**Background**

Home gardeners move soil, leaves and firewood in loads too heavy to carry and too small for a trailer. A wheelbarrow has to be balanced all the way. They need a garden dump cart: a four-wheeled hand cart, pulled and steered by a handle, with a tub that tips to empty.

**Goals**

- Hold at least 45 litres, level with the brim.
- Carry 120 kg over lawn and paving, with no permanent set at 1.5 times that load.
- Empty loads of up to 60 kg. The floor tips to at least 70° from level, and the pouring edge comes within 50 mm of the ground, so that soil lands in a heap.
- Need no more than 200 N for the first lift with 60 kg spread evenly.
- Stay tipped unaided while the empty tub is raked out, and lock itself when pushed back down. Unlocking takes no more than 50 N.
- Steer at least 60° each way. The handle stays at the height where it is let go.

**Constraints**

- The user pulls with up to 300 N, sometimes with one wheel against a kerb. The 1.5 margin applies here too.
- Width: 550 mm at most, to pass garden gates.
- Parked with the handle up: 1,100 mm long and 1,100 mm high at most.
- Mass: 13 kg at most, for lifting into a car.
- It stands outdoors all year, in sun, rain and wet soil.
- Owners must be able to replace a wheel from dealers' stock.
- Volume: 30,000 a year.
- The maker is a metal and plastics shop. Its benders hold one radius for each tube section, and a large moulding gets one single-cavity tool.

## Design

## Emptying at ground level

The pouring edge decides the layout. With the tub hinged on a rigid chassis, its pivot has to stand above the rear axle, about 283 mm up; further forward, the floor would swing into the axle. Tipped 78°, the rear rim would still hang about 138 mm above the ground.

So I fix the rear axle to the tub and hinge the chassis to the tub between the axles. Lifting the nose turns the tub about the rear axle. The hinge rises over that axle and drops behind it, and the axles draw together until the tyres meet. The floor then stands at 78° and the rim about 14 mm above the ground.

| Choice | Taken | Rejected, and why |
|---|---|---|
| Tipping | Folding chassis | Rigid chassis: rim 138 mm up |
| Steering | One pivoted front axle | Steering knuckles: two kingpins, arms and a track rod more |
| Tub | Polypropylene, about 1.8 kg | 0.8 mm steel: 0.7 m² × 0.8 mm × 7,850 kg/m³ = 4.4 kg, which takes the cart past 13 kg |

## Where the load goes

Measured from the hinge, the front axle is 382 mm ahead and 190 mm below; the rear axle is 135 mm behind and 170 mm below. A full tub's load centre lies about 119 mm ahead. Of 1,200 N, the front axle carries 1,200 × 254/517 = 590 N and the rear 610 N.

The floor lies on a front cross member over the front axle and on a middle one 225 mm ahead of the hinge. The worst case is the floor bearing on the middle one alone:

- **Middle member:** 590 × 382/225 = 1,000 N. Spread over 345 mm, that is 43 N·m, or about 86 MPa in a 20 × 20 × 1.2 tube, and 130 MPa at 1.5 times.
- **Rails:** 590 N × 0.157 m = 93 N·m for the pair, so 70 N·m each at 1.5 times. Even above its notch for the front member, where it is bent less, a rail has a modulus of about 290 mm³ and yields at 103 N·m in S355.
- **Rear axle:** 305 N × 68 mm = 21 N·m. At its 5 mm cross hole that is 113 MPa, or 170 MPa at 1.5 times, if the hole stands upright.

## Steering under the tub

Tongue, front arch and wheels turn on one stud. The tyre tops pass about 9 mm under the front cross member, so the wheels can swing beneath the chassis. The lowered chassis slopes back 2.2°; the stud leans forward in it by the same angle and so stands upright. A mitred collar passes the load to a nylon thrust washer.

The tongue puts the handle's pivot 244 mm ahead of the steering axis, about 108 mm clear of the tub's rim, so the handle can stand upright.

## A handle that stays put

With one front wheel against a kerb, a 300 N pull makes 300 × 0.188 = 56 N·m about the stud. The hand resists it with 58 N at the grip. That bends the 16 × 1.5 tube at its root by 41 N·m: 179 MPa, and 268 MPa at 1.5 times. S235 would yield, so the handle is S355.

The clevis is of 4 mm sheet in the same steel. Taken as hinged at both folds, it carries the 41 N·m as 850 N in each cheek, 48 mm apart. With 150 N from the pull itself, 1,000 N × 16 mm on the web's 75 mm³ is 214 MPa, or 321 MPa at 1.5 times. At 3.04 mm the web would reach 552 MPa and could yield.

A disc spring presses the clevis on two nylon flanges: 2 × 1,250 N × 0.2 × 7 mm = 3.5 N·m of friction. I estimate the level handle's weight at 3.1 N·m. Trodden on, the handle slips to the ground.

## Holding the nose down

A loop of 10 mm rod under the nose is both release and lifting handle. Its two tips catch under sloping strikers on the front cross member, 8 mm past their front edge. Two springs of 0.8 N/mm, each compressed 10 mm at rest, give 16 N, then 29 N at release and 37 N at the full 13 mm stroke. Tips and strikers both slope 22°, so the tips ride down and snap under.

## Bolting through plastic

M8 bolts at 12 N·m pull about 7.5 kN, which polypropylene would creep away from. Each tub hole has a flanged steel bush. The short ones are 0.1 mm shorter than their 4.4 mm seats: the bolt nips the plastic, then clamps steel. At the rear arch the bushes are long enough to stand on the tube's lower wall, so the bolts can't crush it. At the hinge, each rail turns on a second bush.

## Pieces, materials and processes

| Pieces | Material | Process and what it asks |
|---|---|---|
| Tub | UV-stabilised PP | Injection moulding: draft, 2.6 mm walls, 3.3 mm floor, 1.5 mm ribs under the rim |
| Rails, struts, clevis, latch plate and channel | S355 sheet | Progressive stamping: inside bend radius of one thickness, holes clear of bends |
| Gussets; end caps | S235; DC01 | Stamped flat, rounded corners |
| Cross members, tongue, collar, strikers | S235 stock sections | Sawn, drilled where needed |
| Arches | S235 tube, 20 × 20 × 1.5 | Draw-bent at 40 mm radius, holes in the straights |
| Handle | S355 tube | Draw-bent at 40 mm, end notched, loop pressed shut and welded |
| Stub axles, stud, tub bushes | C10C | Cold headed; threads rolled on axles and stud |
| Rear axle | S235 bright bar | Ends turned and threaded, cross-drilled |
| Release loop | S235 rod, 10 mm | Bent, cross-drilled, bevelled, zinc plated |
| Latch guides | Acetal | Moulded |
| Latch springs | Stainless 304 | Coiled |
| Wheel spacers | S235 tube | Sawn, zinc plated |
| Grip | EPDM | Extruded, slit, cut |

At 30,000 a year, dies and welding jigs pay. Black steel is powder coated after welding, with bearing seats and threads masked.

## Bought parts

The wheels are stock 3.00-4 pneumatics, 254 mm across, with two 16 mm ball bearings each. They are rated at 80 kg; each carries about 30 kg of the load. The axles are 15.875 mm bar, a hand fit in the bearings. Nylon bushes, thrust washer, disc spring, pins and fasteners are also bought.

## Order of assembly

1. Weld and coat the chassis, front axle, handle and latch bracket; glue on the grip.
2. Fit guides, loop, springs, washers and pins to the latch bracket.
3. Pass the rear axle through its arch and slide on the struts.
4. Bush the tub; bolt on the latch, arch and struts.
5. Bush the rails, slide the tub between them and fit the hinge bolts.
6. Add the thrust washer and front axle, then the wheels, then the handle.

## Check against the brief

| Target | Verdict |
|---|---|
| 45 L | Met: about 51 L (0.29 m² at mid-depth × 179 mm, less the floor ridges) |
| 120 kg, 1.5 times | To be tested; the sums above hold for the steel, but the plastic floor's creep under a standing load is still to be calculated |
| Floor 70°, edge within 50 mm | Met: 78°, about 14 mm |
| First lift 200 N | **Missed:** the load alone needs 600 × 254/656 = 232 N |
| Stays tipped when empty | Met: the tub's weight lies behind the rear axle, even the middle of its floor by 156 × sin 78° − 288 × cos 78° = 93 mm |
| Locks itself | To be tested; estimated push 26 N oiled, 47 N dry |
| Unlocks at 50 N | 37 N from the springs; drag to be tested |
| Steers 60° | Met: 150° each way with the handle lowered |
| Handle stays | To be tested: the stiff cheeks of the 4 mm clevis take part of the disc spring's force; thin margin: if they take over a ninth, the level handle sinks, and the spring must be stronger or the flanges larger |
| 300 N pull, 1.5 times | To be tested; on the sums, the handle is at 268 and the clevis web at 321 of 355 MPa |
| Width 550 mm | Met: 485 mm |
| Parked 1,100 × 1,100 mm | Met: about 970 long, 974 high with the handle upright |
| 13 kg | About 11.8 kg estimated, which leaves 1.2 kg for the lifting bar; to be weighed with it; my own aim of 10.5 kg is missed |
| Outdoor use | Coated, plated or weatherproof materials; to be tested |
| Stock wheels | Met: 3.00-4 with 16 mm bearings, 57 mm over their inner rings; one M12 nut holds each |
| 30,000 a year | Processes chosen for it; not costed |

Moving the rear axle some 70 mm forward would bring the load's part of the lift to 600 × 184/586 = 188 N, but the rear rim would then meet the ground at about 70°, before the tyres touch and with nothing in hand. I keep the axle where it is. Before release the lift needs a longer lever instead: a fold-out bar at the nose, stowed clear of the upright handle and gripped more than 600 × 254/200 = 762 mm ahead of the rear axle. How much more the cart's own weight asks, whether the latch plate bears the bar, and whether one hand can hold the loop out while the other lifts, has to be worked out. The model has no lifting bar yet.

Other weak spots:

- A load that sticks in the fully tipped tub lies about 190 mm behind the rear axle and can rock the cart back onto its rim. From what weight it does so, and whether the rim bears it, must be known before release.
- Tipping 60 kg, the floor may sag about 17 mm (estimate, to be tested). The tub is not made to tip 120 kg; a mark by the loop must give the 60 kg limit, and the model lacks one so far.
- The tub's bolt holes are not sealed, so rain can seep into the rear arch. The bushes need sealing rings, which aren't drawn yet.

design.py (build123d, millimetres) builds the pieces and their assembly, and ends with product, the parts list, where each made piece names the folder of its shop programs. Part 1 of 2:

FILE: design.py
from math import acos, asin, atan2, cos, degrees, hypot, radians, sin, tan

from build123d import *


# Tub and chassis are measured from the tipping hinge: x rearward, z up, with the tub lowered.
FLOOR = -14  # underside of the tub, top of the cross members
FRONT_X, FRONT_Z = -382, -190  # front axle
REAR_X, REAR_Z = 135, -170  # rear axle
WHEEL_Y = 188  # half the track
M8_HOLE, M8_WIDE, M8_WASHER, M12_WASHER = 8.5, 9, 1.6, 2.5
PLAY = 0.5  # end play on each side of a wheel
RAKE = degrees(atan2(REAR_Z - FRONT_Z, REAR_X - FRONT_X))  # lowered, the chassis slopes back by so much; the steering axis leans forward in it, and so stands upright
STEERING = Pos(FRONT_X, 0, FRONT_Z) * Rot(0, -RAKE, 0) * Pos(0, 0, -FRONT_Z)

# Tub
WALL, FLOOR_T = 2.6, 3.3
DRAFT = 1.5
NOSE_X, SIDE_Y, BAND_TOP = -456, 168.5, 12  # the upright band above the floor
BAND_FLARE = (BAND_TOP - FLOOR) * tan(radians(DRAFT))
RIM_TOP, LIP_BOTTOM, LIP_R, BLEND = 168, 157, 7, 3
TUB_ROWS = [  # height, front, rear, half width, front and rear corner radius
    (FLOOR, NOSE_X, 150, SIDE_Y, 7, 50),
    (BAND_TOP, NOSE_X - BAND_FLARE, 177, SIDE_Y + BAND_FLARE, 7, 60),
    (23, -464, 189, 198.5, 50, 80),
    (89, -487, 256, 212, 70, 90),
    (96, -495, 276, 219, 76, 97),
    (RIM_TOP - WALL, -512, 300, 226, 82, 102)]
LIP_ROWS = [(LIP_BOTTOM, -531, 319, 242.5, 99, 119), (RIM_TOP, -530, 318, 241.5, 98, 118)]
GROOVE_YS, GROOVE_W, GROOVE_DEPTH, GROOVE_X = (-115, 0, 115), 26, 15, -490
RIB_T, RIB_H, RIB_YS, RIB_XS = 1.5, 6.5, range(-135, 136, 90), range(-410, 191, 120)
PAD_Y, PAD_T, PAD_W, PAD_R = 169.6, 4.4, 26, 28  # thickened seats of the bolts
BUSH_D, BUSH_L, BUSH_BORE, BUSH_FLANGE = 12, PAD_T - 0.1, 8.4, (20, 2)  # a flanged steel bush in each seat: the bolt nips the plastic by 0.1, then clamps steel
BUSH_HOLE = BUSH_D + 0.4

# Chassis
RAIL_T, RAIL_TOP, RAIL_BOTTOM, RAIL_FLANGE = 1.9, 11, -19, 18  # sheet and tube walls are stock gauges
RAIL_Y = PAD_Y + BUSH_FLANGE[1] + 1  # each rail turns on a second bush, which the hinge bolt clamps to the first; it has 1 of side play
RAIL_FRONT, FLANGE_END, RAIL_END = -436, -23, RAIL_TOP
CROSS, CROSS_T, CROSS_Y, CROSS_MITRE, CAP_T = 40, 1.2, 179, 35, 1.21
MIDDLE_X, MIDDLE_W, MIDDLE_T = -225, 20, 1.2
TUBE_R, DRAIN, DRAIN_Y = 2, 5, 110  # corner of box tube; drain holes
COLLAR_D, COLLAR_T, COLLAR_Z, THRUST_T, STUD_PLAY = 26, 3, -61, 3, 1  # the collar's lower face carries on a nylon washer; the stud is greased
COLLAR_H = (FLOOR - CROSS - FRONT_Z) / cos(radians(RAKE)) + FRONT_Z - COLLAR_Z
STUD_HOLE = Pos((FRONT_Z - FLOOR) * tan(radians(RAKE)), 0, 0) * Rot(0, -RAKE, 0)  # in the top of the front cross member

# Axles
SEAT, SHAFT_D, THREAD_D, THREAD_PITCH, THREAD_L = 16, 15.875, 12, 1.75, 19  # 5/8 inch bar, a hand fit in the bearings' 16 mm bores; M12 ends
PITCH_D = THREAD_D - 0.65 * THREAD_PITCH
ARCH, ARCH_T, ARCH_CORNER, ARCH_R, LEG_END = 20, 1.5, 1.5, 40, 16
GUSSET_T, PIVOT_HOLE = 1.9, 16.5
GUSSET = [(18, -20, 6), (7, -62, 4), (-7, -62, 4), (-60, -15, 4), (-60, 15, 4), (-7, 62, 4), (7, 62, 4), (18, 20, 6)]
TONGUE_Z = COLLAR_Z - THRUST_T - GUSSET_T - ARCH / 2
STUD_Z = TONGUE_Z - ARCH / 2 - GUSSET_T - STUD_PLAY  # the stud's shoulder
STRUT_T, STRUT_W, STRUT_ANGLE, STRUT_LEAN, STRUT_EYE, STRUT_FOOT = 3.42, 27, 40, 23, 30, 13  # the bolt stands close to the bend, which keeps the bar near its line of force
REAR_LEG_Y, ARCH_BOLT_Y = 120, 48
FRONT_LEG_Y = REAR_LEG_Y + STRUT_T
# half width, drop to the axle, places of the holes in the top bar, their size in its upper and lower wall, size of the axle's holes
FRONT_ARCH = (FRONT_LEG_Y, TONGUE_Z - FRONT_Z, [0], PIVOT_HOLE, PIVOT_HOLE, SEAT)
REAR_ARCH = (REAR_LEG_Y, FLOOR - ARCH / 2 - REAR_Z, [-ARCH_BOLT_Y, ARCH_BOLT_Y], BUSH_HOLE, M8_WIDE, PIVOT_HOLE)
LONG_BUSH_L = BUSH_L + ARCH - ARCH_T  # it stands on the rear arch's lower wall, so that the bolt can't crush the tube
SPACER_D, SPACER_T = 21, 2

# Tongue and handle
TONGUE_W, TONGUE_T, TONGUE_NOSE = 40, 1.5, 13
TONGUE_L, TONGUE_DRAIN = 244, 180  # from the handle bolt to the steering axis and to the drain hole
NYLON_D, NYLON_L, NYLON_BORE, NYLON_FLANGE, NYLON_HOLE = 12, 10, 8.1, (18, 2), 12.2  # the clevis is drawn onto the flanges of two bushes: their friction holds the handle
CLEVIS_T, CLEVIS_H, CLEVIS_GAP, CLEVIS_WEB, CLEVIS_END, CLEVIS_CORNER = 4, 28, TONGUE_W + 2 * NYLON_FLANGE[1], 26, 13, 10
DISC_D, DISC_BORE, DISC_H = 18, 9.2, 1.1  # a disc spring under the nut keeps them pressed; drawn flat
DROOP = 10  # pressed further down, the handle slips until its grip lies on the ground
WEB_EDGE = (CLEVIS_H / 2, CLEVIS_WEB - CLEVIS_T)  # raised well past upright, the web's top edge rests on the tongue
RAISED = 180 - degrees(atan2(*WEB_EDGE) + asin(ARCH / 2 / hypot(*WEB_EDGE)))
HANDLE_D, HANDLE_T, HANDLE_L, HANDLE_R, HANDLE_ANGLE = 16, 1.5, 720, 40, 55
COPE_D, COPE_BACK = 16.5, 5  # the loop's end is notched to fit the first bend, and ends so far short of its centre line
GRIP_D, GRIP_BORE, GRIP_L, GRIP_SLIT = 25, 16.2, 130, 0.5  # slit underneath, so that it goes on after the coat

# Latch
PLATE_T, PLATE_REAR, PLATE_Y = 2.28, -408, 98
FLOOR_BOLT_X, FLOOR_BOLT_Y, NOSE_BOLT_Y, NOSE_BOLT_H = -420, 85, 42, 15
ROD_D, ROD_Y, ROD_Z, ROD_R, ROD_FRONT, ROD_LAND = 10, 55, FLOOR - 20, 20, -521, 0.3
CHANNEL_T, CHANNEL_X, CHANNEL_W, CHANNEL_Y, CHANNEL_H, CHANNEL_CORNER = 1.9, -479, 40, 69, 30, 10
GUIDE_D, GUIDE_BORE, GUIDE_DRAFT, GUIDE_FLANGE, SPIGOT_D, SPIGOT_L = 18, 10.4, 0.5, (22, 2), 14, 10
GUIDE_HOLES, GUIDE_FLOAT = (17.6, 18.3), 1.2  # front and rear; as slots, they let the guides follow the loop's legs
RAMP, STRIKER_W, STRIKER_H, STRIKER_TOP = 22, 20, 12, 1  # strikers and tips both slope so far off upright
STRIKER_T = STRIKER_TOP + STRIKER_H * tan(radians(RAMP))
STROKE, ENGAGE, CATCH_Z, CATCH_HOLE = 13, 8, ROD_Z + ROD_D / 2 + 2, 16  # the tips catch under the strikers
ROD_TIP = FRONT_X - CROSS / 2 - STRIKER_T + ENGAGE
SPRING_D, SPRING_WIRE, SPRING_COILS, SPRING_FREE, SPRING_L = 17, 1.1, 4, 33, SPIGOT_L + STROKE
SPRING_X = CHANNEL_X + CHANNEL_W + GUIDE_FLANGE[1]
PIN_D, PIN_L, ROD_WASHER = 3, 24, 2
PIN_XS = (CHANNEL_X - PIN_D / 2, SPRING_X + SPRING_L + ROD_WASHER + PIN_D / 2)

# Wheel, bought complete: z runs outward along the axle from the middle of the tyre
TYRE_R, TYRE_W, SIDEWALL, CROWN, BLOCKS, SLOT_W = 127, 76, 2.5, 4.2, 54, 2.4
SHOULDER_SLOT = [(121.5, 17), (118, 24), (113, 30), (103, 35.2), (103, 40), (130, 40)]  # radius, z
TREAD_SLOTS = [[(130, 4), (124.8, 4), (123.6, 11), *SHOULDER_SLOT], [(130, 17), *SHOULDER_SLOT]]  # long and short in turn
GROOVE_R, GROOVE_Z = 124, 11
BEAD_R, BEAD_W, BEAD_CORNER, FLANGE_R, CURL_R, RIM_W = 50.8, 7, 2.5, 59, 3, 53  # 4 inch rim for a 3.00-4 tyre
DISH_T, BOWL_R, BOSS_R, BOSS_H = 1, 16, 21.5, 6
VALVE_D, VALVE_L, VALVE_CAP = 11.5, 24, 9  # TR13
HUB_D, HUB_IN, HUB_OUT = 38, -42, 11
BEARING_D, BEARING_L, BEARING_FLANGE, RACE_D, RACE_L = 35, 9, 1.5, 22, 11  # flanged wheel bearing 16 x 35 x 11
RACE_PROUD = RACE_L - BEARING_L
LEG_FACE = FRONT_LEG_Y + ARCH / 2  # outside of a front leg, and of a strut's eye
SPACER_L = WHEEL_Y + HUB_IN - RACE_PROUD - LEG_FACE - PLAY
SHOULDER_Y = WHEEL_Y + HUB_OUT + RACE_PROUD + PLAY
STUB_L, STUD_L = SHOULDER_Y - FRONT_LEG_Y + ARCH / 2 + 4, FLOOR - 0.3 - STUD_Z

UP = (Align.CENTER, Align.CENTER, Align.MIN)
DOWN = (Align.CENTER, Align.CENTER, Align.MAX)


def outline(corners):
    """A face from corners (x, y, radius)."""
    with BuildSketch() as sketch:
        with BuildLine():
            FilletPolyline([c[:2] for c in corners], radius=[c[2] for c in corners], close=True)
        make_face()
    face = sketch.face()
    return face if face.normal_at().Z > 0 else -face


def box_section(w, h, wall, r=TUBE_R):
    with BuildSketch() as sketch:
        RectangleRounded(w, h, r)
        offset(amount=-wall, mode=Mode.SUBTRACT)
    return sketch.face()


def fold(plane, x0, x1, y, angle, t):
    """A bend of one thickness inside radius at y on a sheet's plane, and the plane that follows it."""
    hinge = plane.location * Pos(0, y, 2 * t)
    edge = hinge * Pos((x0 + x1) / 2, 0, -1.5 * t) * Rot(90, 0, 0) * Face.make_rect(abs(x1 - x0), t)
    return Solid.revolve(edge, angle, Axis(hinge.position, plane.x_dir)), Plane(hinge * Rot(angle, 0, 0) * Pos(0, 0, -2 * t))


def make_ring(outer, bore, length):
    """Washers, spacers, sleeves and the room of a spring."""
    with BuildPart() as ring:
        Cylinder(outer / 2, length, align=UP)
        Hole(bore / 2)
    return ring.part


def make_bush(outer, length, bore, flange):
    """The flange (across, thick) lies on z = 0, the sleeve hangs below it."""
    with BuildPart() as bush:
        Cylinder(flange[0] / 2, flange[1], align=UP)
        Cylinder(outer / 2, length, align=DOWN)
        Hole(bore / 2)
    return bush.part


# ---------------------------------------------------------------- tub
def level(z, x0, x1, y, r0, r1, inset=0):
    x0, x1, y, r0, r1 = x0 + inset, x1 - inset, y - inset, r0 - inset, r1 - inset
    return Pos(0, 0, z) * outline([(x0, -y, r0), (x1, -y, r1), (x1, y, r1), (x0, y, r0)])


def shell(rows, blend, inset=0):
    """A body through rounded outlines: straight bands, and a blend round each row between the first and the last."""
    def toward(a, b):
        share = blend / hypot(b[0] - a[0], b[3] - a[3])
        return [u + (v - u) * share for u, v in zip(a, b)]

    bands, last = [], rows[0]
    for below, row, above in zip(rows, rows[1:], rows[2:]):
        start, end = toward(row, below), toward(row, above)
        bands += [(last, start), (start, [(a + 2 * b + c) / 4 for a, b, c in zip(start, row, end)], end)]
        last = end
    faces = [level(*rows[0], inset), level(*rows[-1], inset)]
    for band in bands + [(last, rows[-1])]:
        sides = Solid.make_loft([level(*row, inset).outer_wire() for row in band], ruled=len(band) == 2).faces()
        faces += [face for face in sides if face.bounding_box().size.Z > 0.01]
    return Solid(Shell(faces)).fix()


def grooves(grow=0):
    """Three channels along the floor, which run out in the front and rear walls; grown by the wall, the ridges that they make inside."""
    with BuildPart() as channels:
        with BuildSketch(Plane.XY.offset(FLOOR + grow)):
            with Locations([(GROOVE_X - 0.8 * grow, y) for y in GROOVE_YS]):
                RectangleRounded(700, GROOVE_W + 1.6 * grow, 10 + 0.8 * grow, align=(Align.MIN, Align.CENTER))
        extrude(amount=GROOVE_DEPTH, taper=12)
        fillet(channels.edges().group_by(Axis.Z)[-1], 1.5 + grow)
        with Locations((0, 0, FLOOR + grow)):
            Box(1100, 400, 5, align=DOWN)
        fillet([edge for wire in channels.faces().filter_by(Plane.XY).group_by(Axis.Z)[1][0].inner_wires() for edge in wire.edges()], 1.5 + FLOOR_T - grow)
    return channels.part


def pads(y, way, top):
    """Upright seats for the hinge, from their face at y into the side wall."""
    with BuildPart() as seats:
        with BuildSketch(Plane.XZ.offset(-y)):
            with Locations((0, (FLOOR + WALL + top) / 2)):
                Trapezoid(PAD_W, top - FLOOR - WALL, 90 + 3 * -way)
        extrude(amount=-way * (PAD_T - 1))
        mirror(about=Plane.XZ)
    return seats.part


def tub_room():
    """All that the tub holds, up to its brim."""
    rows = [(z + 0.7 * WALL, *sizes) for z, *sizes in TUB_ROWS] + [(RIM_TOP + 3, *LIP_ROWS[1][1:])]
    with BuildPart() as room:
        add(shell(rows, BLEND, WALL))
        split(bisect_by=Plane.XY.offset(FLOOR + FLOOR_T))
        fillet(room.edges().group_by(Axis.Z)[0], 1)
        add([grooves(FLOOR_T), pads(PAD_Y - PAD_T, 1, BAND_TOP + 2)], mode=Mode.SUBTRACT)
        floor, nose, _ = bolt_seats()
        with Locations(floor):
            Cone(PAD_R + PAD_T, PAD_R, PAD_T, align=UP, mode=Mode.SUBTRACT)
        with BuildSketch(*nose):
            Trapezoid(PAD_W, 25, 87, rotation=90)
        extrude(amount=PAD_T, mode=Mode.SUBTRACT)
    return room.part


def tub_body():
    """The outside of the tub below its rim, with the ribs under the rim."""
    with BuildPart() as body:
        _, x0, x1, y, *_ = LIP_ROWS[0]
        with BuildSketch(Plane.XY.offset(RIM_TOP - WALL)):
            with Locations([(x, 0) for x in RIB_XS]):
                Rectangle(RIB_T, 2 * y)
            with Locations([((x0 + x1) / 2, y) for y in RIB_YS]):
                Rectangle(x1 - x0, RIB_T)
        extrude(amount=-RIB_H, taper=1)
        add(lip(WALL / 2), mode=Mode.INTERSECT)
        add(shell(TUB_ROWS, BLEND))
        fillet(body.edges().group_by(Axis.Z)[0], WALL + 1)
        add(grooves(), mode=Mode.SUBTRACT)
        add(pads(PAD_Y, -1, BAND_TOP + 3))
    return body.part


def lip(inset=0):
    """The turned-down rim as a block; inset by the wall, the hollow under it."""
    with BuildPart() as block:
        loft([level(*LIP_ROWS[0], inset), level(RIM_TOP - inset, *LIP_ROWS[1][1:], inset)], ruled=True)
        fillet(block.edges().group_by(Axis.Z)[-1], LIP_R - inset)
    return block.part


def bolt_seats():
    """Where the bolts pass the floor (underside), the front wall and the side walls (outside); z points inward."""
    _, (*_, foot) = strut_planes()
    at = foot.from_local_coords(strut_flats()[-1])
    floor = [Pos(x, side * y, FLOOR) for x, y in ((FLOOR_BOLT_X, FLOOR_BOLT_Y), (at.X, at.Y), (REAR_X, ARCH_BOLT_Y)) for side in (-1, 1)]
    nose = [Pos(NOSE_X, side * NOSE_BOLT_Y, FLOOR) * Rot(0, 90 - DRAFT, 0) * Pos(-NOSE_BOLT_H, 0, 0) for side in (-1, 1)]
    return floor, nose, [Pos(0, side * PAD_Y, 0) * Rot(side * 90, 0, 0) for side in (-1, 1)]


def hole_places():
    """The holes lie along the mould's movements."""
    floor, nose, sides = bolt_seats()
    return floor + [Pos(seat.position) * Rot(0, 90, 0) for seat in nose] + sides


def make_tub():
    with BuildPart() as tub:
        add(lip())
        add(lip(WALL), mode=Mode.SUBTRACT)
        add(tub_body())
        add(tub_room(), mode=Mode.SUBTRACT)
        with Locations(hole_places()):
            Cylinder(BUSH_HOLE / 2, 12, mode=Mode.SUBTRACT)
    return tub.part


def make_tub_bush():
    return make_bush(BUSH_D, BUSH_L, BUSH_BORE, BUSH_FLANGE)


def make_long_tub_bush():
    return make_bush(BUSH_D, LONG_BUSH_L, BUSH_BORE, BUSH_FLANGE)


# ---------------------------------------------------------------- chassis
def rail_leg():
    """The rail's upright leg, notched over the front cross member and welded to it all along the notch."""
    top, low = RAIL_TOP - 2 * RAIL_T, RAIL_BOTTOM
    x0, x1 = FRONT_X - CROSS / 2 - 0.2, FRONT_X + CROSS / 2 + 0.2
    notch = [(x0, low, 1), (x0, FLOOR, 1), (x1, FLOOR, 1), (x1, low, 1)]
    relief = [(FLANGE_END + 4, RAIL_TOP, 1.5), (FLANGE_END + 4, top - 2, 1.5), (FLANGE_END, top - 2, 1.5)]
    return [(RAIL_FRONT, top, 0), (RAIL_FRONT, low, 10), *notch, (RAIL_END, low, 17), (RAIL_END, RAIL_TOP, RAIL_END), *relief, (FLANGE_END, top, 0)]


def rail_flange():
    w = RAIL_FLANGE - 2 * RAIL_T
    return [(RAIL_FRONT, 0, 0), (FLANGE_END, 0, 0), (FLANGE_END, w, 3), (RAIL_FRONT, w, 3)]


def make_rail(side):
    leg = Plane.XZ.offset(RAIL_Y)
    bend, flange = fold(leg, RAIL_FRONT, FLANGE_END, RAIL_TOP - 2 * RAIL_T, 90, RAIL_T)
    with BuildPart() as rail:
        with BuildSketch(leg):
            add(outline(rail_leg()))
            Circle(BUSH_HOLE / 2, mode=Mode.SUBTRACT)
        with BuildSketch(flange):
            add(outline(rail_flange()))
        extrude(amount=RAIL_T)
        add(bend)
        if side > 0:
            mirror(about=Plane.XZ, mode=Mode.REPLACE)
    return rail.part


def make_front_cross_member():
    """About the middle of its top face."""
    short = CROSS_Y - CROSS * tan(radians(CROSS_MITRE))
    with BuildPart() as member:
        with BuildSketch(Plane.XZ):
            with Locations((0, -CROSS / 2)):
                add(box_section(CROSS, CROSS, CROSS_T))
        extrude(amount=CROSS_Y, both=True)
        with BuildSketch(Plane.YZ):
            Polygon((-CROSS_Y, 0), (-short, -CROSS), (short, -CROSS), (CROSS_Y, 0), align=None)
        extrude(amount=CROSS, both=True, mode=Mode.INTERSECT)
        with Locations(STUD_HOLE):
            Hole(SEAT / 2)
        with Locations(Plane.YZ.offset(-CROSS / 2)), Locations([(y, CATCH_Z - CATCH_HOLE / 2 - FLOOR) for y in (-ROD_Y, ROD_Y)]):
            Hole(CATCH_HOLE / 2, 5)
        with Locations([(0, y, -CROSS) for y in (-DRAIN_Y, DRAIN_Y)]):
            Hole(DRAIN / 2, 5)
    return member.part


def cap_outline():
    x, y = CROSS / 2 - 0.5, CROSS / 2 / cos(radians(CROSS_MITRE)) - 0.5
    return [(-x, -y, 2), (x, -y, 2), (x, y, 2), (-x, y, 2)]


def make_end_cap():
    with BuildPart() as cap:
        extrude(outline(cap_outline()), CAP_T)
    return cap.part


def make_striker():
    """About the rear edge of its underside."""
    with BuildPart() as striker:
        with BuildSketch(Plane.XZ):
            Polygon((0, 0), (0, STRIKER_H), (-STRIKER_TOP, STRIKER_H), (-STRIKER_T, 0), align=None)
        extrude(amount=STRIKER_W / 2, both=True)
    return striker.part


def make_middle_cross_member():
    with BuildPart() as member:
        with BuildSketch(Plane.XZ):
            add(box_section(MIDDLE_W, MIDDLE_W, MIDDLE_T))
        extrude(amount=RAIL_Y, both=True)
    return member.part


def make_steering_collar():
    """Its top is mitred to the cross member."""
    with BuildPart() as collar:
        add(make_ring(COLLAR_D, COLLAR_D - 2 * COLLAR_T, 2 * COLLAR_H))
        split(bisect_by=Plane(Pos(0, 0, COLLAR_H) * Rot(0, RAKE, 0)), keep=Keep.BOTTOM)
    return collar.part


def make_spindle(length):
    """Steering stud and stub axle: the shoulder is at z = 0, the M12 end above it."""
    with BuildPart() as spindle:
        Cylinder(SHAFT_D / 2, length, align=DOWN)
        Cylinder(PITCH_D / 2, THREAD_PITCH, align=UP)  # run-out of the rolled thread
        with Locations((0, 0, THREAD_PITCH)):
            Cylinder(THREAD_D / 2, THREAD_L - THREAD_PITCH, align=UP)
        ends = spindle.edges().filter_by(GeomType.CIRCLE).group_by(Axis.Z)
        chamfer(ends[0] + ends[-1], 1)
    return spindle.part


def make_steering_stud():
    return make_spindle(STUD_L)


def make_stub_axle():
    return make_spindle(STUB_L)


def make_rear_axle():  # one loose rod through both legs
    with BuildPart() as axle:
        Cylinder(SHAFT_D / 2, 2 * SHOULDER_Y)
        Cylinder(THREAD_D / 2, 2 * (SHOULDER_Y + THREAD_L))
        ends = axle.edges().filter_by(GeomType.CIRCLE).group_by(Axis.Z)
        chamfer(ends[0] + ends[-1], 1)
        with Locations(Plane.XZ):
            Hole(DRAIN / 2)  # takes a pin that holds the rod while a nut is turned
    return axle.part

# ---------------------------------------------------------------- running gear
def make_arch(leg_y, drop, holes, upper_d, lower_d, axle_d):
    """About the middle of its top bar; the axles lie `drop` below it."""
    foot = -drop - LEG_END
    with BuildPart() as arch:
        with BuildLine(Plane.YZ):
            FilletPolyline((-leg_y, foot), (-leg_y, 0), (leg_y, 0), (leg_y, foot), radius=ARCH_R)
        with BuildSketch(Plane.XY.offset(foot)):
            with Locations((0, -leg_y)):
                RectangleRounded(ARCH, ARCH, ARCH_CORNER)
                Rectangle(ARCH - 2 * ARCH_T, ARCH - 2 * ARCH_T, mode=Mode.SUBTRACT)
        sweep()
        with Locations([(0, y, ARCH / 2) for y in holes]):
            Hole(upper_d / 2, ARCH / 2)
            Hole(lower_d / 2, ARCH)
        with Locations(Pos(0, 0, -drop) * Rot(90, 0, 0)):
            Hole(axle_d / 2, leg_y + ARCH)
    return arch.part


def make_front_arch():
    return make_arch(*FRONT_ARCH)


def make_rear_arch():
    return make_arch(*REAR_ARCH)


def make_gusset():
    with BuildPart() as gusset:
        extrude(outline(GUSSET), GUSSET_T)
        Hole(PIVOT_HOLE / 2)
    return gusset.part


def make_tongue():
    """About the handle bolt."""
    with BuildPart() as tongue:
        with BuildSketch(Plane.YZ.offset(TONGUE_L - ARCH / 2)):
            add(box_section(TONGUE_W, ARCH, TONGUE_T))
        extrude(amount=ARCH / 2 - TONGUE_L - TONGUE_NOSE)
        with Locations(Plane.XZ):
            Hole(NYLON_HOLE / 2, TONGUE_W)
        with Locations((TONGUE_DRAIN, 0, -ARCH / 2)):
            Hole(DRAIN / 2, 5)
    return tongue.part


def strut_flats():
    """Eye, web and foot: one slanted bar, each length on its own plane. The axle is the eye's origin."""
    web = (FLOOR - REAR_Z - STRUT_EYE - 2 * STRUT_T) / cos(radians(STRUT_LEAN))
    run, half = 1 / tan(radians(STRUT_ANGLE)), STRUT_W / 2 / sin(radians(STRUT_ANGLE))
    x1 = -STRUT_EYE * run
    x2 = x1 - web * run
    bolt = (x2 - STRUT_FOOT * run, STRUT_FOOT)

    def nose(x, y, way):
        turns = (-STRUT_ANGLE + way * 45, -STRUT_ANGLE - way * 45)
        return [(x + way * STRUT_W / 2 ** 0.5 * cos(radians(a)), y + way * STRUT_W / 2 ** 0.5 * sin(radians(a)), STRUT_W / 2 - 1) for a in turns]

    eye = [(x1 - half, STRUT_EYE, 0), *nose(0, 0, 1)[::-1], (x1 + half, STRUT_EYE, 0)]
    middle = [(x1 - half, 0, 0), (x1 + half, 0, 0), (x2 + half, web, 0), (x2 - half, web, 0)]
    return eye, middle, [(x2 + half, 0, 0), *nose(*bolt, -1), (x2 - half, 0, 0)], bolt


def strut_planes():
    """The right strut's two bends, and the planes of its eye, web and foot."""
    middle = strut_flats()[1]
    eye = Plane(Pos(REAR_X, LEG_FACE, REAR_Z) * Rot(90, 0, 0))
    lower, web = fold(eye, middle[0][0], middle[1][0], STRUT_EYE, STRUT_LEAN, STRUT_T)
    upper, foot = fold(web, middle[2][0], middle[3][0], middle[2][1], 90 - STRUT_LEAN, STRUT_T)
    return (lower, upper), (eye, web, foot)


def make_strut(side):
    bends, planes = strut_planes()
    *flats, bolt = strut_flats()
    with BuildPart() as strut:
        for plane, corners in zip(planes, flats):
            extrude(plane * outline(corners), STRUT_T)
        add(bends)
        with Locations(planes[0]):
            Hole(PIVOT_HOLE / 2, 2 * STRUT_T)
        with Locations(planes[2]), Locations(bolt):
            Hole(M8_WIDE / 2, 2 * STRUT_T)
        if side < 0:
            mirror(about=Plane.XZ, mode=Mode.REPLACE)
    return strut.part


# ---------------------------------------------------------------- handle, about its bolt
def make_clevis():
    cheek = CLEVIS_GAP / 2 + CLEVIS_T
    with BuildPart() as clevis:
        with BuildSketch():
            add(outline([(-CLEVIS_WEB, -cheek, 2 * CLEVIS_T), (CLEVIS_END, -cheek, 0), (CLEVIS_END, cheek, 0), (-CLEVIS_WEB, cheek, 2 * CLEVIS_T)]))
            x, y = CLEVIS_T - CLEVIS_WEB, CLEVIS_GAP / 2
            add(outline([(x, -y, CLEVIS_T), (CLEVIS_END, -y, 0), (CLEVIS_END, y, 0), (x, y, CLEVIS_T)]), mode=Mode.SUBTRACT)
        extrude(amount=CLEVIS_H / 2, both=True)
        fillet(clevis.edges().filter_by(Axis.Y).group_by(Axis.X)[-1], CLEVIS_CORNER)
        with Locations(Plane.XZ):
            Hole(M8_HOLE / 2, TONGUE_W)
        with Locations(Plane.YZ):
            Hole(DRAIN / 2, TONGUE_W)
    return clevis.part


def handle_runs():
    """The straights of the handle: shaft, first side, grip and last side, and the skew at which this meets the first bend."""
    a, r = radians(HANDLE_ANGLE), HANDLE_R
    small, large = r * tan(a / 2), r * tan((radians(90) + a) / 2)
    corner = GRIP_L / 2 + large
    side = corner / sin(a)
    skew = asin(cos(a) - small / r * sin(a))
    short = r * cos(skew) + COPE_BACK - small * cos(a) - r * sin(a)
    return HANDLE_L - CLEVIS_WEB - corner / tan(a) - small, side - small - large, GRIP_L, side - large - short, degrees(skew)


def handle_path(open_by):
    """The centre line up to the last straight, that straight, and the notch in its end (z along the notch)."""
    shaft, first, grip, last, skew = handle_runs()
    run = Edge.make_line((-CLEVIS_WEB, 0), (-CLEVIS_WEB - shaft, 0))
    edges = []
    for angle, length in ((HANDLE_ANGLE, first), (-90 - HANDLE_ANGLE, grip), (open_by - 90 - HANDLE_ANGLE, last + HANDLE_R * radians(open_by))):
        bend = JernArc(run @ 1, run % 1, HANDLE_R, angle, mode=Mode.PRIVATE).edge()
        edges += [run, bend]
        run = Edge.make_line(bend @ 1, bend @ 1 + (bend % 1) * length)
    return Wire(edges), run, Plane(run @ 1 + (run % 1) * COPE_BACK, z_dir=(run % 1).rotate(Axis.Z, 90 - skew))


def make_handle(open_by=0):
    """The bender leaves the last bend open by so many degrees; the welding jig presses the loop shut."""
    path, tail, cope = handle_path(open_by)
    with BuildSketch() as section:
        Circle(HANDLE_D / 2)
        Circle(HANDLE_D / 2 - HANDLE_T, mode=Mode.SUBTRACT)
    with BuildPart() as handle:
        extrude(Plane(tail @ 0, x_dir=(0, 0, 1), z_dir=tail % 0) * section.face(), tail.length)
        with Locations(cope):
            Hole(COPE_D / 2, HANDLE_D)
        sweep(Plane(path @ 0, x_dir=(0, 0, 1), z_dir=path % 0) * section.face(), path)
    return handle.part


def make_grip():
    with BuildPart() as grip:
        add(make_ring(GRIP_D, GRIP_BORE, GRIP_L))
        Box(GRIP_SLIT, GRIP_D, GRIP_L, align=(Align.CENTER, Align.MAX, Align.MIN), mode=Mode.SUBTRACT)
    return grip.part


# ---------------------------------------------------------------- latch
PLATE_BEND_X = NOSE_X + PLATE_T * tan(radians(90 - DRAFT) / 2)  # where the tab leaves the plate
PLATE = Plane((PLATE_BEND_X, 0, FLOOR - PLATE_T), x_dir=(0, 1, 0), z_dir=(0, 0, 1))
CHANNEL = Plane((CHANNEL_X + CHANNEL_W / 2, 0, FLOOR - PLATE_T), x_dir=(0, 1, 0), z_dir=(0, 0, -1))


def plate_flats():
    """Base and tab, seen from the tub: x across it, y forward from the bend."""
    rear, top = PLATE_BEND_X - PLATE_REAR, BAND_TOP - FLOOR - PLATE_T - 2
    return [[(-PLATE_Y, 0, 0), (-PLATE_Y, y, 4), (PLATE_Y, y, 4), (PLATE_Y, 0, 0)] for y in (rear, top)]


def make_latch_plate():
    bend, tab = fold(PLATE, -PLATE_Y, PLATE_Y, 0, 90 - DRAFT, PLATE_T)
    floor, nose, _ = bolt_seats()
    with BuildPart() as plate:
        for plane, corners in zip((PLATE, tab), plate_flats()):
            extrude(plane * outline(corners), PLATE_T)
        add(bend)
        with Locations(floor[:2] + nose):
            Hole(M8_WIDE / 2, 2 * PLATE_T)
    return plate.part


def make_latch_channel():
    t, half = CHANNEL_T, CHANNEL_W / 2
    with BuildPart() as channel:
        with BuildSketch(Plane(CHANNEL.origin, x_dir=(1, 0, 0), z_dir=(0, 1, 0))):
            add(outline([(-half, 0, 2 * t), (half, 0, 2 * t), (half, CHANNEL_H, 0), (-half, CHANNEL_H, 0)]))
            add(outline([(t - half, t, t), (half - t, t, t), (half - t, CHANNEL_H, 0), (t - half, CHANNEL_H, 0)]), mode=Mode.SUBTRACT)
        extrude(amount=CHANNEL_Y, both=True)
        fillet(channel.edges().filter_by(Axis.X).group_by(Axis.Z)[0], CHANNEL_CORNER)
        for x, size in zip((CHANNEL_X, CHANNEL_X + CHANNEL_W - t), GUIDE_HOLES):
            with BuildSketch(Plane.YZ.offset(x)), Locations([(y, ROD_Z) for y in (-ROD_Y, ROD_Y)]):
                SlotOverall(size + GUIDE_FLOAT, size)
            extrude(amount=t, mode=Mode.SUBTRACT)
    return channel.part


def make_latch_guide():
    """The spring holds its flange (z = 0) on the channel's rear wall; the spigot ends the stroke and guides the rod close to its tip."""
    length, (flange_d, flange_t), slope = CHANNEL_W - 0.2, GUIDE_FLANGE, tan(radians(GUIDE_DRAFT))
    tip = flange_t + SPIGOT_L
    with BuildPart() as guide:
        with BuildSketch(Plane.XZ):
            Polygon((GUIDE_BORE / 2 + (length + tip) * slope, -length), (GUIDE_D / 2 - length * slope, -length), (GUIDE_D / 2, 0), (flange_d / 2, 0), (flange_d / 2, flange_t),
                    (SPIGOT_D / 2, flange_t), (SPIGOT_D / 2 - SPIGOT_L * slope, tip), (GUIDE_BORE / 2, tip), align=None)
        revolve(axis=Axis.Z)
    return guide.part


def make_release_loop():
    with BuildPart() as loop:
        with BuildLine():
            FilletPolyline((ROD_TIP, -ROD_Y), (ROD_FRONT, -ROD_Y), (ROD_FRONT, ROD_Y), (ROD_TIP, ROD_Y), radius=ROD_R)
        with BuildSketch(Plane.YZ.offset(ROD_TIP)):
            with Locations((-ROD_Y, 0)):
                Circle(ROD_D / 2)
        sweep()
        split(bisect_by=Plane(Pos(ROD_TIP, 0, ROD_D / 2 - ROD_LAND) * Rot(0, RAMP - 90, 0)), keep=Keep.TOP)  # lead-in of the tips
        with Locations(Plane.XZ), Locations([(x, 0) for x in PIN_XS]):
            Hole(PIN_D / 2, 2 * ROD_Y)
    return loop.part


# ---------------------------------------------------------------- bought wheel
VALVE = Pos(BEAD_R - BOWL_R, 0, BOWL_R) * Rot(0, -45, 0) * Pos(0, 0, -BOWL_R)  # on the dish; z points out of it


def under_dish(t):
    """The section of all that lies on the tyre's side of a rim dish (t = 0), or of its outer face: centre boss, bowl, bead seat and flange."""
    slant, top, reach = t * tan(radians(22.5)), RIM_W / 2 + t, FLANGE_R - CURL_R
    return outline([(BEARING_D / 2, -5, 0), (reach, -5, 0), (reach, top, 0), (BEAD_R - t, top, BEAD_CORNER + t), (BEAD_R - t, t, BOWL_R - t),
                    (BOSS_R + BOSS_H + slant, t, 4 - t), (BOSS_R + slant, BOSS_H + t, 2.5 + t), (BEARING_D / 2, BOSS_H + t, 0)])


def make_rim():
    """Two dishes with rolled lips, the hub, and the bearings' outer rings."""
    with BuildPart() as rim:
        with BuildSketch(Plane.XZ):
            add(under_dish(DISH_T))
            add(under_dish(0), mode=Mode.SUBTRACT)
            with Locations((FLANGE_R - CURL_R, RIM_W / 2 + CURL_R)):
                Circle(CURL_R)
            mirror(about=Plane.XZ)
            with Locations((BEARING_D / 2, HUB_IN)):
                Rectangle((HUB_D - BEARING_D) / 2, HUB_OUT - HUB_IN, align=Align.MIN)
        revolve(axis=Axis.Z)
        with Locations(Pos(0, 0, HUB_OUT), Pos(0, 0, HUB_IN) * Rot(180, 0, 0)):
            add(make_bearing_outer())
        with Locations(VALVE):
            Hole(VALVE_D / 2, 3)
    return rim.part


def tyre_section(side, crown):
    """The tyre's outline, moved in by so much at the sidewall and at the crown."""
    with BuildSketch(Plane.XZ) as section:
        with BuildLine():
            heel, shoulder = (FLANGE_R + 1, RIM_W / 2 - (BEAD_W if side else 0)), (TYRE_R - 10 - crown * 0.75, 29 - crown * 0.75)
            ThreePointArc(heel, (88, TYRE_W / 2 - side), shoulder)
            ThreePointArc(shoulder, (TYRE_R - crown, 0), (shoulder[0], -shoulder[1]))
            ThreePointArc((heel[0], -heel[1]), (88, side - TYRE_W / 2), (shoulder[0], -shoulder[1]))
            Polyline(heel, (BEAD_R, heel[1]), (BEAD_R, -heel[1]), (heel[0], -heel[1]))
        make_face()
        fillet(section.vertices().group_by(Axis.X)[-1], 18)
        if not side:
            fillet(section.vertices().group_by(Axis.X)[0], BEAD_CORNER)
    return section.sketch


def make_tyre():  # its cords and bead wires aren't drawn
    with BuildPart() as tyre:
        revolve(tyre_section(0, 0) - tyre_section(SIDEWALL, CROWN), Axis.Z)
        with BuildSketch(Plane.XZ):
            with Locations([(GROOVE_R, side * GROOVE_Z) for side in (-1, 1)]):
                Rectangle(10, 2, align=(Align.MIN, Align.CENTER))
        revolve(axis=Axis.Z, mode=Mode.SUBTRACT)
        for turn, corners in enumerate(TREAD_SLOTS):
            slot = Solid.extrude(Plane.XZ.offset(-SLOT_W / 2) * outline([(r, z, 0) for r, z in corners]), (0, -SLOT_W, 0))
            add([Rot(side, 0, 0) * Rot(0, 0, (k + turn / 2) * 360 / BLOCKS) * slot for side in (0, 180) for k in range(BLOCKS)], mode=Mode.SUBTRACT)
    return tyre.part


def make_inner_tube():
    section = tyre_section(SIDEWALL, CROWN)
    with BuildPart() as tube:
        revolve(section, Axis.Z)  # it doesn't sink into the rim's well
        with Locations(VALVE):
            Cylinder(VALVE_D / 2 - 0.1, 16, align=DOWN)
            Cone(VALVE_D / 2 - 0.1, VALVE_CAP / 2 - 1, VALVE_L, align=UP)
            with Locations((0, 0, VALVE_L)):
                Cylinder(VALVE_CAP / 2, 10, align=DOWN)
        with BuildSketch(Plane.XZ):
            offset(Plane.XZ.to_local_coords(section), -1)
        revolve(axis=Axis.Z, mode=Mode.SUBTRACT)
    return tube.part


def make_bearing_outer():
    """The flange lies on the hub's end at z = 0."""
    with BuildPart() as ring:
        Cylinder(BEARING_D / 2, BEARING_L, align=DOWN)
        Cylinder(HUB_D / 2, BEARING_FLANGE, align=UP)
        Hole(RACE_D / 2 + 0.1)
        with Locations((0, 0, RACE_L / 2 - BEARING_L)):
            Torus(RACE_D / 2, 2.55, mode=Mode.SUBTRACT)
        with BuildSketch(Plane.XY.offset(BEARING_FLANGE)):
            Circle(15)
        extrude(amount=-0.8, mode=Mode.SUBTRACT)
    return ring.part


def make_bearing_inner():
    with BuildPart() as ring:
        Cylinder(RACE_D / 2, RACE_L)
        Torus(RACE_D / 2, 2.5)  # the row of balls
        Hole(SEAT / 2)
    return ring.part


# ---------------------------------------------------------------- bought fasteners
def make_hex_bolt(length):
    with BuildPart() as bolt:
        with BuildSketch():
            RegularPolygon(13 / 2, 6, major_radius=False)
        extrude(amount=5.3)
        Cylinder(4, length, align=DOWN)
    return bolt.part


def make_lock_nut(d, flats, hexagon, height):
    with BuildPart() as nut:
        with BuildSketch():
            RegularPolygon(flats / 2, 6, major_radius=False)
        extrude(amount=hexagon)
        Cylinder(0.47 * flats, height, align=UP)
        fillet(nut.edges().sort_by(Axis.Z)[-1], 0.07 * flats)
        Hole(d / 2)
    return nut.part


if __name__ == "__main__":
    # Tipped, the tyres of both axles touch: the two axles and the hinge make a triangle.
    wheelbase, front, rear = 2 * TYRE_R + 0.05, hypot(FRONT_X, FRONT_Z), hypot(REAR_X, REAR_Z)
    rise = acos((front ** 2 + wheelbase ** 2 - rear ** 2) / (2 * front * wheelbase))
    hinge = Vector(front * cos(rise), 0, TYRE_R + front * sin(rise))
    pitch = degrees(atan2(-FRONT_Z, -FRONT_X) - rise)
    tilt = degrees(atan2(REAR_Z, REAR_X) - atan2(TYRE_R - hinge.Z, wheelbase - hinge.X))
    on_chassis, on_tub = Pos(hinge) * Rot(0, pitch, 0), Pos(hinge) * Rot(0, tilt, 0)
    on_pivot, on_member = on_chassis * STEERING, on_chassis * Pos(FRONT_X, 0, FLOOR)
    on_tongue = on_pivot * Pos(-TONGUE_L, 0, TONGUE_Z)
    on_handle = on_tongue * Rot(0, -DROOP, 0)
    sides, flip = (-1, 1), Rot(180, 0, 0)
    axles = [Pos(x, 0, TYRE_R) * Rot(-side * 90, 0, 0) for x in (0, wheelbase) for side in sides]
    wheels = [axle * Pos(0, 0, WHEEL_Y) * Rot(0, 0, turn) for axle, turn in zip(axles, (246, 60, 10, 200))]
    bearings = [wheel * end for wheel in wheels for end in (Pos(0, 0, HUB_IN) * flip, Pos(0, 0, HUB_OUT))]
    shoulders = [axle * Pos(0, 0, SHOULDER_Y) for axle in axles] + [on_pivot * Pos(0, 0, STUD_Z) * flip]
    legs = [on_tub * Pos(0, side * ROD_Y, ROD_Z) * Rot(0, 90, 0) for side in sides]
    floor, nose, pivots = ([on_tub * seat for seat in seats] for seats in bolt_seats())
    grips = (PLATE_T, PLATE_T, STRUT_T, STRUT_T, ARCH, ARCH, PLATE_T, PLATE_T, *[BUSH_FLANGE[1] + BUSH_L] * 2)
    cheek = CLEVIS_GAP / 2 + CLEVIS_T
    tails = [seat * Pos(0, 0, -grip) * flip for seat, grip in zip(floor + nose + pivots, grips)]
    on_cheek = on_handle * Pos(0, -cheek, 0) * Rot(90, 0, 0)
    bushes = [seat * Pos(0, 0, PAD_T) for seat in floor + nose + pivots] + [seat * Pos(0, 0, -BUSH_FLANGE[1]) for seat in pivots]
    short_bushes, heads = bushes[:4] + bushes[6:], [place * Pos(0, 0, BUSH_FLANGE[1]) for place in bushes[:10]]
    eyes = [on_tongue * Rot(-side * 90, 0, 0) * Pos(0, 0, TONGUE_W / 2) for side in sides]
    caps = [on_member * Rot(0, 0, turn) * Pos(0, CROSS / 2 * tan(radians(CROSS_MITRE)) - CROSS_Y, -CROSS / 2) * Rot(90 + CROSS_MITRE, 0, 0) for turn in (0, 180)]

    cap, striker, gusset, axle, guide = make_end_cap(), make_striker(), make_gusset(), make_stub_axle(), make_latch_guide()
    rim, tyre, tube, inner_ring = make_rim(), make_tyre(), make_inner_tube(), make_bearing_inner()
    tub_bush, long_bush, handle_bush = make_tub_bush(), make_long_tub_bush(), make_bush(NYLON_D, NYLON_L, NYLON_BORE, NYLON_FLANGE)
    spacer, spring, pin = make_ring(SPACER_D, SPACER_D - 2 * SPACER_T, SPACER_L), make_ring(SPRING_D, SPRING_D - 2 * SPRING_WIRE, SPRING_L), make_ring(PIN_D, 1.8, PIN_L)
    washer_8, washer_10, washer_12 = make_ring(16, 8.4, M8_WASHER), make_ring(20, 10.5, ROD_WASHER), make_ring(24, 13, M12_WASHER)
    nut_8, nut_12, short_bolt, long_bolt = make_lock_nut(8, 13, 6.8, 9.2), make_lock_nut(12, 18, 10.8, 14.4), make_hex_bolt(25), make_hex_bolt(40)

    assembly = Compound(children=[
        on_chassis * make_rail(-1),  # Left rail-1
        on_chassis * make_rail(1),  # Right rail-1
        on_member * make_front_cross_member(),  # Front cross member-1
        *[place * cap for place in caps],  # End cap
        *[on_member * Pos(-CROSS / 2, side * ROD_Y, CATCH_Z - FLOOR) * striker for side in sides],  # Striker
        on_chassis * Pos(MIDDLE_X, 0, FLOOR - MIDDLE_W / 2) * make_middle_cross_member(),  # Middle cross member-1
        shoulders[-1] * make_steering_stud(),  # Steering stud-1
        on_pivot * Pos(0, 0, COLLAR_Z) * make_steering_collar(),  # Steering collar-1
        on_pivot * Pos(0, 0, COLLAR_Z - THRUST_T) * make_ring(30, 17, THRUST_T),  # Thrust washer-1
        on_pivot * Pos(0, 0, TONGUE_Z) * make_front_arch(),  # Front arch-1
        *[on_pivot * Pos(0, 0, TONGUE_Z + z) * gusset for z in (ARCH / 2, -ARCH / 2 - GUSSET_T)],  # Gusset
        on_tongue * make_tongue(),  # Tongue-1
        *[place * handle_bush for place in eyes],  # Handle bush
        on_handle * make_clevis(),  # Clevis-1
        on_handle * make_handle(),  # Handle-1
        on_handle * Pos(-HANDLE_L, GRIP_L / 2, 0) * Rot(90, 0, 0) * make_grip(),  # Grip-1
        on_handle * Pos(0, cheek, 0) * Rot(-90, 0, 0) * make_hex_bolt(70),  # Handle bolt-1
        on_tub * make_tub(),  # Tub-1
        on_tub * Pos(REAR_X, 0, FLOOR - ARCH / 2) * make_rear_arch(),  # Rear arch-1
        on_tub * make_strut(-1),  # Left strut-1
        on_tub * make_strut(1),  # Right strut-1
        on_tub * make_latch_plate(),  # Latch plate-1
        on_tub * make_latch_channel(),  # Latch channel-1

        *[leg * Pos(0, 0, CHANNEL_X + CHANNEL_W) * guide for leg in legs],  # Latch guide
        on_tub * Pos(0, 0, ROD_Z) * make_release_loop(),  # Release loop-1
        *[leg * Pos(0, 0, SPRING_X) * spring for leg in legs],  # Latch spring
        *[leg * Pos(0, 0, SPRING_X + SPRING_L) * washer_10 for leg in legs],  # Spring washer
        *[leg * Pos(0, PIN_L / 2, x) * Rot(90, 0, 0) * pin for x in PIN_XS for leg in legs],  # Cross pin
        *[place * axle for place in shoulders[:2]],  # Stub axle
        axles[2] * make_rear_axle(),  # Rear axle-1
        *[place * Pos(0, 0, LEG_FACE + PLAY) * spacer for place in axles],  # Wheel spacer
        *[wheel * rim for wheel in wheels],  # Rim
        *[wheel * tyre for wheel in wheels],  # Tyre
        *[wheel * tube for wheel in wheels],  # Inner tube
        *[place * Pos(0, 0, RACE_L / 2 - BEARING_L) * inner_ring for place in bearings],  # Bearing inner ring
        *[place * washer_12 for place in shoulders],  # Large washer
        *[place * Pos(0, 0, M12_WASHER) * nut_12 for place in shoulders],  # Axle lock nut
        *[place * tub_bush for place in short_bushes],  # Tub bush
        *[place * long_bush for place in bushes[4:6]],  # Long tub bush
        *[place * short_bolt for place in heads[:4] + heads[6:]],  # Tub bolt
        *[place * long_bolt for place in heads[4:6]],  # Long tub bolt
        *[place * washer_8 for place in tails],  # Washer
        on_cheek * make_ring(DISC_D, DISC_BORE, DISC_H),  # Disc spring-1
        *[place * Pos(0, 0, M8_WASHER) * nut_8 for place in tails],  # Lock nut
        on_cheek * Pos(0, 0, DISC_H) * nut_8,  # Lock nut-11
    ])

    def named(piece, *numbers):
        return [f"{piece}-{n}" for n in numbers]

    def way(place, x, y, z):
        return (place * Pos(x, y, z)).position - place.position

    def put(copies, place=None, direction=(0, 0, 1), travel=40):
        return {"put": copies, "from": way(place, *direction), "travel": travel} if place else {"put": copies}

    def nuts(*numbers):
        return [put([f"{piece}-{n}"], tails[n - 1], travel=20) for n in numbers for piece in ("Washer", "Lock nut")]

    def hub_end(n):
        return [put([f"Large washer-{n}"], shoulders[n - 1], travel=22), put([f"Axle lock nut-{n}"], shoulders[n - 1], travel=20)]

    def turning(n):
        return [f"{piece}-{n}" for piece in ("Rim", "Tyre", "Inner tube")]

    def wheel_steps(n):
        return [put([f"Wheel spacer-{n}"], wheels[n - 1], travel=95), put(turning(n) + named("Bearing inner ring", 2 * n - 1, 2 * n), wheels[n - 1], travel=90), *hub_end(n)]

    def on_axle(*numbers):
        return [f"{piece}-{n}" for n in numbers for piece in ("Wheel spacer", "Large washer", "Axle lock nut")] + \
            [f"Bearing inner ring-{k}" for n in numbers for k in (2 * n - 1, 2 * n)]

    def made(folder, material="mild steel S235", finish="black paint"):
        return {"folder": folder, "material": material, "finish": finish}

    def bought(name, finish="zinc steel", **more):
        return {"bought": name, "finish": finish, **more}

    def thread(d, pitch, start, end):
        return [{"male": True, "d": d, "pitch": pitch, "from": [0, 0, start], "to": [0, 0, end]}]

    def front_axle_at(fold):
        """From the rear axle to the front one, while the tub stands still."""
        return (Pos(hinge) * Rot(0, pitch + fold, 0) * Pos(FRONT_X, 0, FRONT_Z)).position - Vector(wheelbase, 0, TYRE_R)

    def tip_at(fold):
        """The tub's turn about the rear axle that keeps the front wheels on the ground while the cart folds."""
        return -degrees(atan2(front_axle_at(fold).Z, -front_axle_at(fold).X))

    def fold_to(fold):
        return {"move": {"fold": fold, "tip": tip_at(fold)}, "seconds": 0.17, "steady": True}

    S355 = "structural steel S355"
    WHEELS = ["front left wheel", "front right wheel", "rear left wheel", "rear right wheel"]
    STEER = 150  # with the tub lowered, the front axle turns until the handle meets a rear tyre
    folded, across, m12 = tilt - pitch, [0, 1, 0], thread(THREAD_D, THREAD_PITCH, THREAD_L, 2)
    lowered = tip_at(folded)
    grounded = pitch - RAKE - DROOP + degrees(asin((on_handle.position.Z - GRIP_D / 2) / HANDLE_L))  # from the handle's place down to the ground
    stock_wheel = "pneumatic wheel 3.00-4 for 80 kg: two-ply wire-beaded tyre, inner tube, steel rim, two 16 mm ball bearings"

    product = {
        "name": "Garden dump cart",
        "yearly": 30000,
        "pieces": {
            "Tub": made("tub", "PP", "#2f9a48 plastic"),  # UV-stabilised
            "Left rail": made("left_rail", S355),
            "Right rail": made("right_rail", S355),
            "Front cross member": made("front_cross_member"),
            "End cap": made("end_cap", "steel DC01"),
            "Striker": made("striker"),
            "Middle cross member": made("middle_cross_member"),
            "Steering stud": {**made("steering_stud", "cold-heading steel C10C"), "threads": m12},
            "Steering collar": made("steering_collar"),
            "Front arch": made("front_arch"),
            "Rear arch": made("rear_arch"),
            "Gusset": made("gusset"),
            "Tongue": made("tongue"),
            "Stub axle": {**made("stub_axle", "cold-heading steel C10C"), "threads": m12},
            "Rear axle": {**made("rear_axle"), "threads": [t for side in sides for t in thread(THREAD_D, THREAD_PITCH, side * (SHOULDER_Y + THREAD_L), side * (SHOULDER_Y + 2))]},
            "Left strut": made("left_strut", S355),
            "Right strut": made("right_strut", S355),
            "Clevis": made("clevis", S355),
            "Handle": {**made("handle", S355), "set": True},  # its loop is pressed shut in the welding jig
            "Grip": made("grip", "rubber EPDM", "black rubber"),
            "Latch plate": made("latch_plate", S355),
            "Latch channel": made("latch_channel", S355),
            "Latch guide": made("latch_guide", "acetal (POM)", "black plastic"),
            "Release loop": made("release_loop", finish="zinc steel"),
            "Latch spring": made("latch_spring", "stainless steel 304", "stainless steel"),
            "Wheel spacer": made("wheel_spacer", finish="zinc steel"),
            "Tub bush": made("tub_bush", "cold-heading steel C10C", "zinc steel"),
            "Long tub bush": made("long_tub_bush", "cold-heading steel C10C", "zinc steel"),
            "Rim": bought(stock_wheel, material="steel", grams=340),
            "Tyre": bought(stock_wheel, "#26262a rubber", material="rubber", grams=420),
            "Inner tube": bought(stock_wheel, "black rubber", material="rubber", grams=110),  # pumped to 2.1 bar at most
            "Bearing inner ring": bought(stock_wheel, material="steel", grams=14),
            "Tub bolt": bought("ISO4017 M8x25"),  # all bolts of the tub are tightened to 12 Nm
            "Long tub bolt": bought("ISO4017 M8x40"),
            "Cross pin": bought("spring pin ISO 8752 3 x 24", material="steel"),
            "Handle bolt": bought("hexagon bolt ISO 4014 M8 x 70, with plain shank", material="steel", threads=thread(8, 1.25, -48, -70)),
            "Handle bush": bought("flanged nylon bush 8 x 12 x 10, flange 18 x 2", "black plastic", material="PA6"),
            "Disc spring": bought("disc spring DIN 2093 A 18, 18 x 9.2 x 1, 1250 N", material="spring steel"),
            "Washer": bought("ISO7089 M8"),
            "Spring washer": bought("ISO7089 M10"),
            "Large washer": bought("ISO7089 M12"),
            "Thrust washer": {"bought": "NYLON M16"},
            "Lock nut": bought("ISO7040 M8"),
            "Axle lock nut": bought("ISO7040 M12")},
        "bodies": {
            "rear axle": ["Rear axle-1", *on_axle(3, 4)],
            "chassis": ["Front cross member-1", "Middle cross member-1", "Left rail-1", "Right rail-1", *named("End cap", 1, 2), *named("Striker", 1, 2),
                        "Steering stud-1", "Steering collar-1", "Large washer-5", "Axle lock nut-5"],
            "tub": ["Tub-1", "Rear arch-1", "Left strut-1", "Right strut-1", "Latch plate-1", "Latch channel-1", *named("Latch guide", 1, 2), *named("Latch spring", 1, 2),
                    *named("Tub bush", *range(1, 11)), *named("Long tub bush", 1, 2), *named("Tub bolt", *range(1, 9)), *named("Long tub bolt", 1, 2),
                    *named("Washer", *range(1, 11)), *named("Lock nut", *range(1, 11))],
            "latch": ["Release loop-1", *named("Spring washer", 1, 2), *named("Cross pin", 1, 2, 3, 4)],
            "front axle": ["Front arch-1", "Tongue-1", "Thrust washer-1", *named("Gusset", 1, 2), *named("Stub axle", 1, 2), *named("Handle bush", 1, 2), *on_axle(1, 2)],
            "handle": ["Handle-1", "Clevis-1", "Grip-1", "Handle bolt-1", "Disc spring-1", "Lock nut-11"],
            **{body: turning(n) for n, body in enumerate(WHEELS, 1)}},
        "joins": [
            # MIG welds in jigs
            *[[f"{rail} rail-1", f"{member} cross member-1", "weld"] for rail in ("Left", "Right") for member in ("Front", "Middle")],
            *[[copy, "Front cross member-1", "weld"] for copy in ("End cap-1", "End cap-2", "Striker-1", "Striker-2", "Steering stud-1", "Steering collar-1")],
            *[[copy, "Front arch-1", "weld"] for copy in ("Tongue-1", "Gusset-1", "Gusset-2", "Stub axle-1", "Stub axle-2")],
            *[[copy, "Tongue-1", "weld"] for copy in named("Gusset", 1, 2)],
            ["Latch channel-1", "Latch plate-1", "weld"],
            ["Handle-1", "Clevis-1", "weld"],  # in the same jig, a seam round the notched end closes the loop on itself
            *[[copy, "Release loop-1", "press"] for copy in named("Cross pin", 1, 2, 3, 4)],  # slit pins, drawn as sprung shut in their holes
            ["Grip-1", "Handle-1", "glue"]],  # contact adhesive, on the tube and in the slit
        "joints": [
            {"name": "latch", "type": "slide", "on": "tub", "moves": "latch", "at": legs[0].position + way(on_tub, CHANNEL_X, 0, 0), "axis": way(on_tub, -1, 0, 0), "range": [0, STROKE]},
            # Lowered, the latch holds the tub; tipped, its weight past centre; between, the hand.
            {"name": "tip", "type": "hinge", "on": "rear axle", "moves": "tub", "at": [wheelbase, 0, TYRE_R], "axis": across, "range": [lowered, 0], "after": {"latch": STROKE, "fold": folded}, "holds_by": "hand"},
            {"name": "fold", "type": "hinge", "on": "tub", "moves": "chassis", "at": hinge, "axis": across, "range": [0, folded], "after": {"latch": STROKE}, "holds_by": "hand"},
            {"name": "steer", "type": "hinge", "on": "chassis", "moves": "front axle", "at": (on_pivot * Pos(0, 0, TONGUE_Z)).position, "axis": way(on_pivot, 0, 0, 1),
             "range": [-STEER, STEER], "after": {"fold": folded, "tip": lowered}, "holds_by": "hand"},
            {"name": "handle", "type": "hinge", "on": "front axle", "moves": "handle", "at": on_handle.position, "axis": across, "range": [-grounded, DROOP + RAISED],
             "holds_by": ["Handle bush-1", "Clevis-1"]},
            *[{"name": body, "type": "hinge", "on": "front axle" if k < 2 else "rear axle", "moves": body, "at": wheels[k].position, "axis": across} for k, body in enumerate(WHEELS)]],
        "stops": [
            {"joint": "latch", "at": 0, "between": ["Cross pin-1", "Latch channel-1"]},
            {"joint": "latch", "at": STROKE, "between": ["Spring washer-1", "Latch guide-1"]},
            {"joint": "fold", "at": 0, "between": ["Tyre-3", "Tyre-1"]},
            {"joint": "fold", "at": folded, "between": ["Tub-1", "Front cross member-1"]},
            {"joint": "handle", "at": DROOP + RAISED, "between": ["Clevis-1", "Tongue-1"]}],
        "springs": [{"copy": f"Latch spring-{n}", "from": ["tub", (leg * Pos(0, 0, SPRING_X)).position], "to": ["latch", (leg * Pos(0, 0, SPRING_X + SPRING_L)).position]}
                    for n, leg in enumerate(legs, 1)],
        "rolls": {"along": [-1, 0, 0], "wheels": [[body, f"Tyre-{n}"] for n, body in enumerate(WHEELS, 1)]},
        "carries": [{"on": ["Front cross member-1", "Middle cross member-1", "Rear arch-1"], "newtons": 1200}],  # 120 kg, on what the lowered tub's floor lies on; 60 kg may be tipped
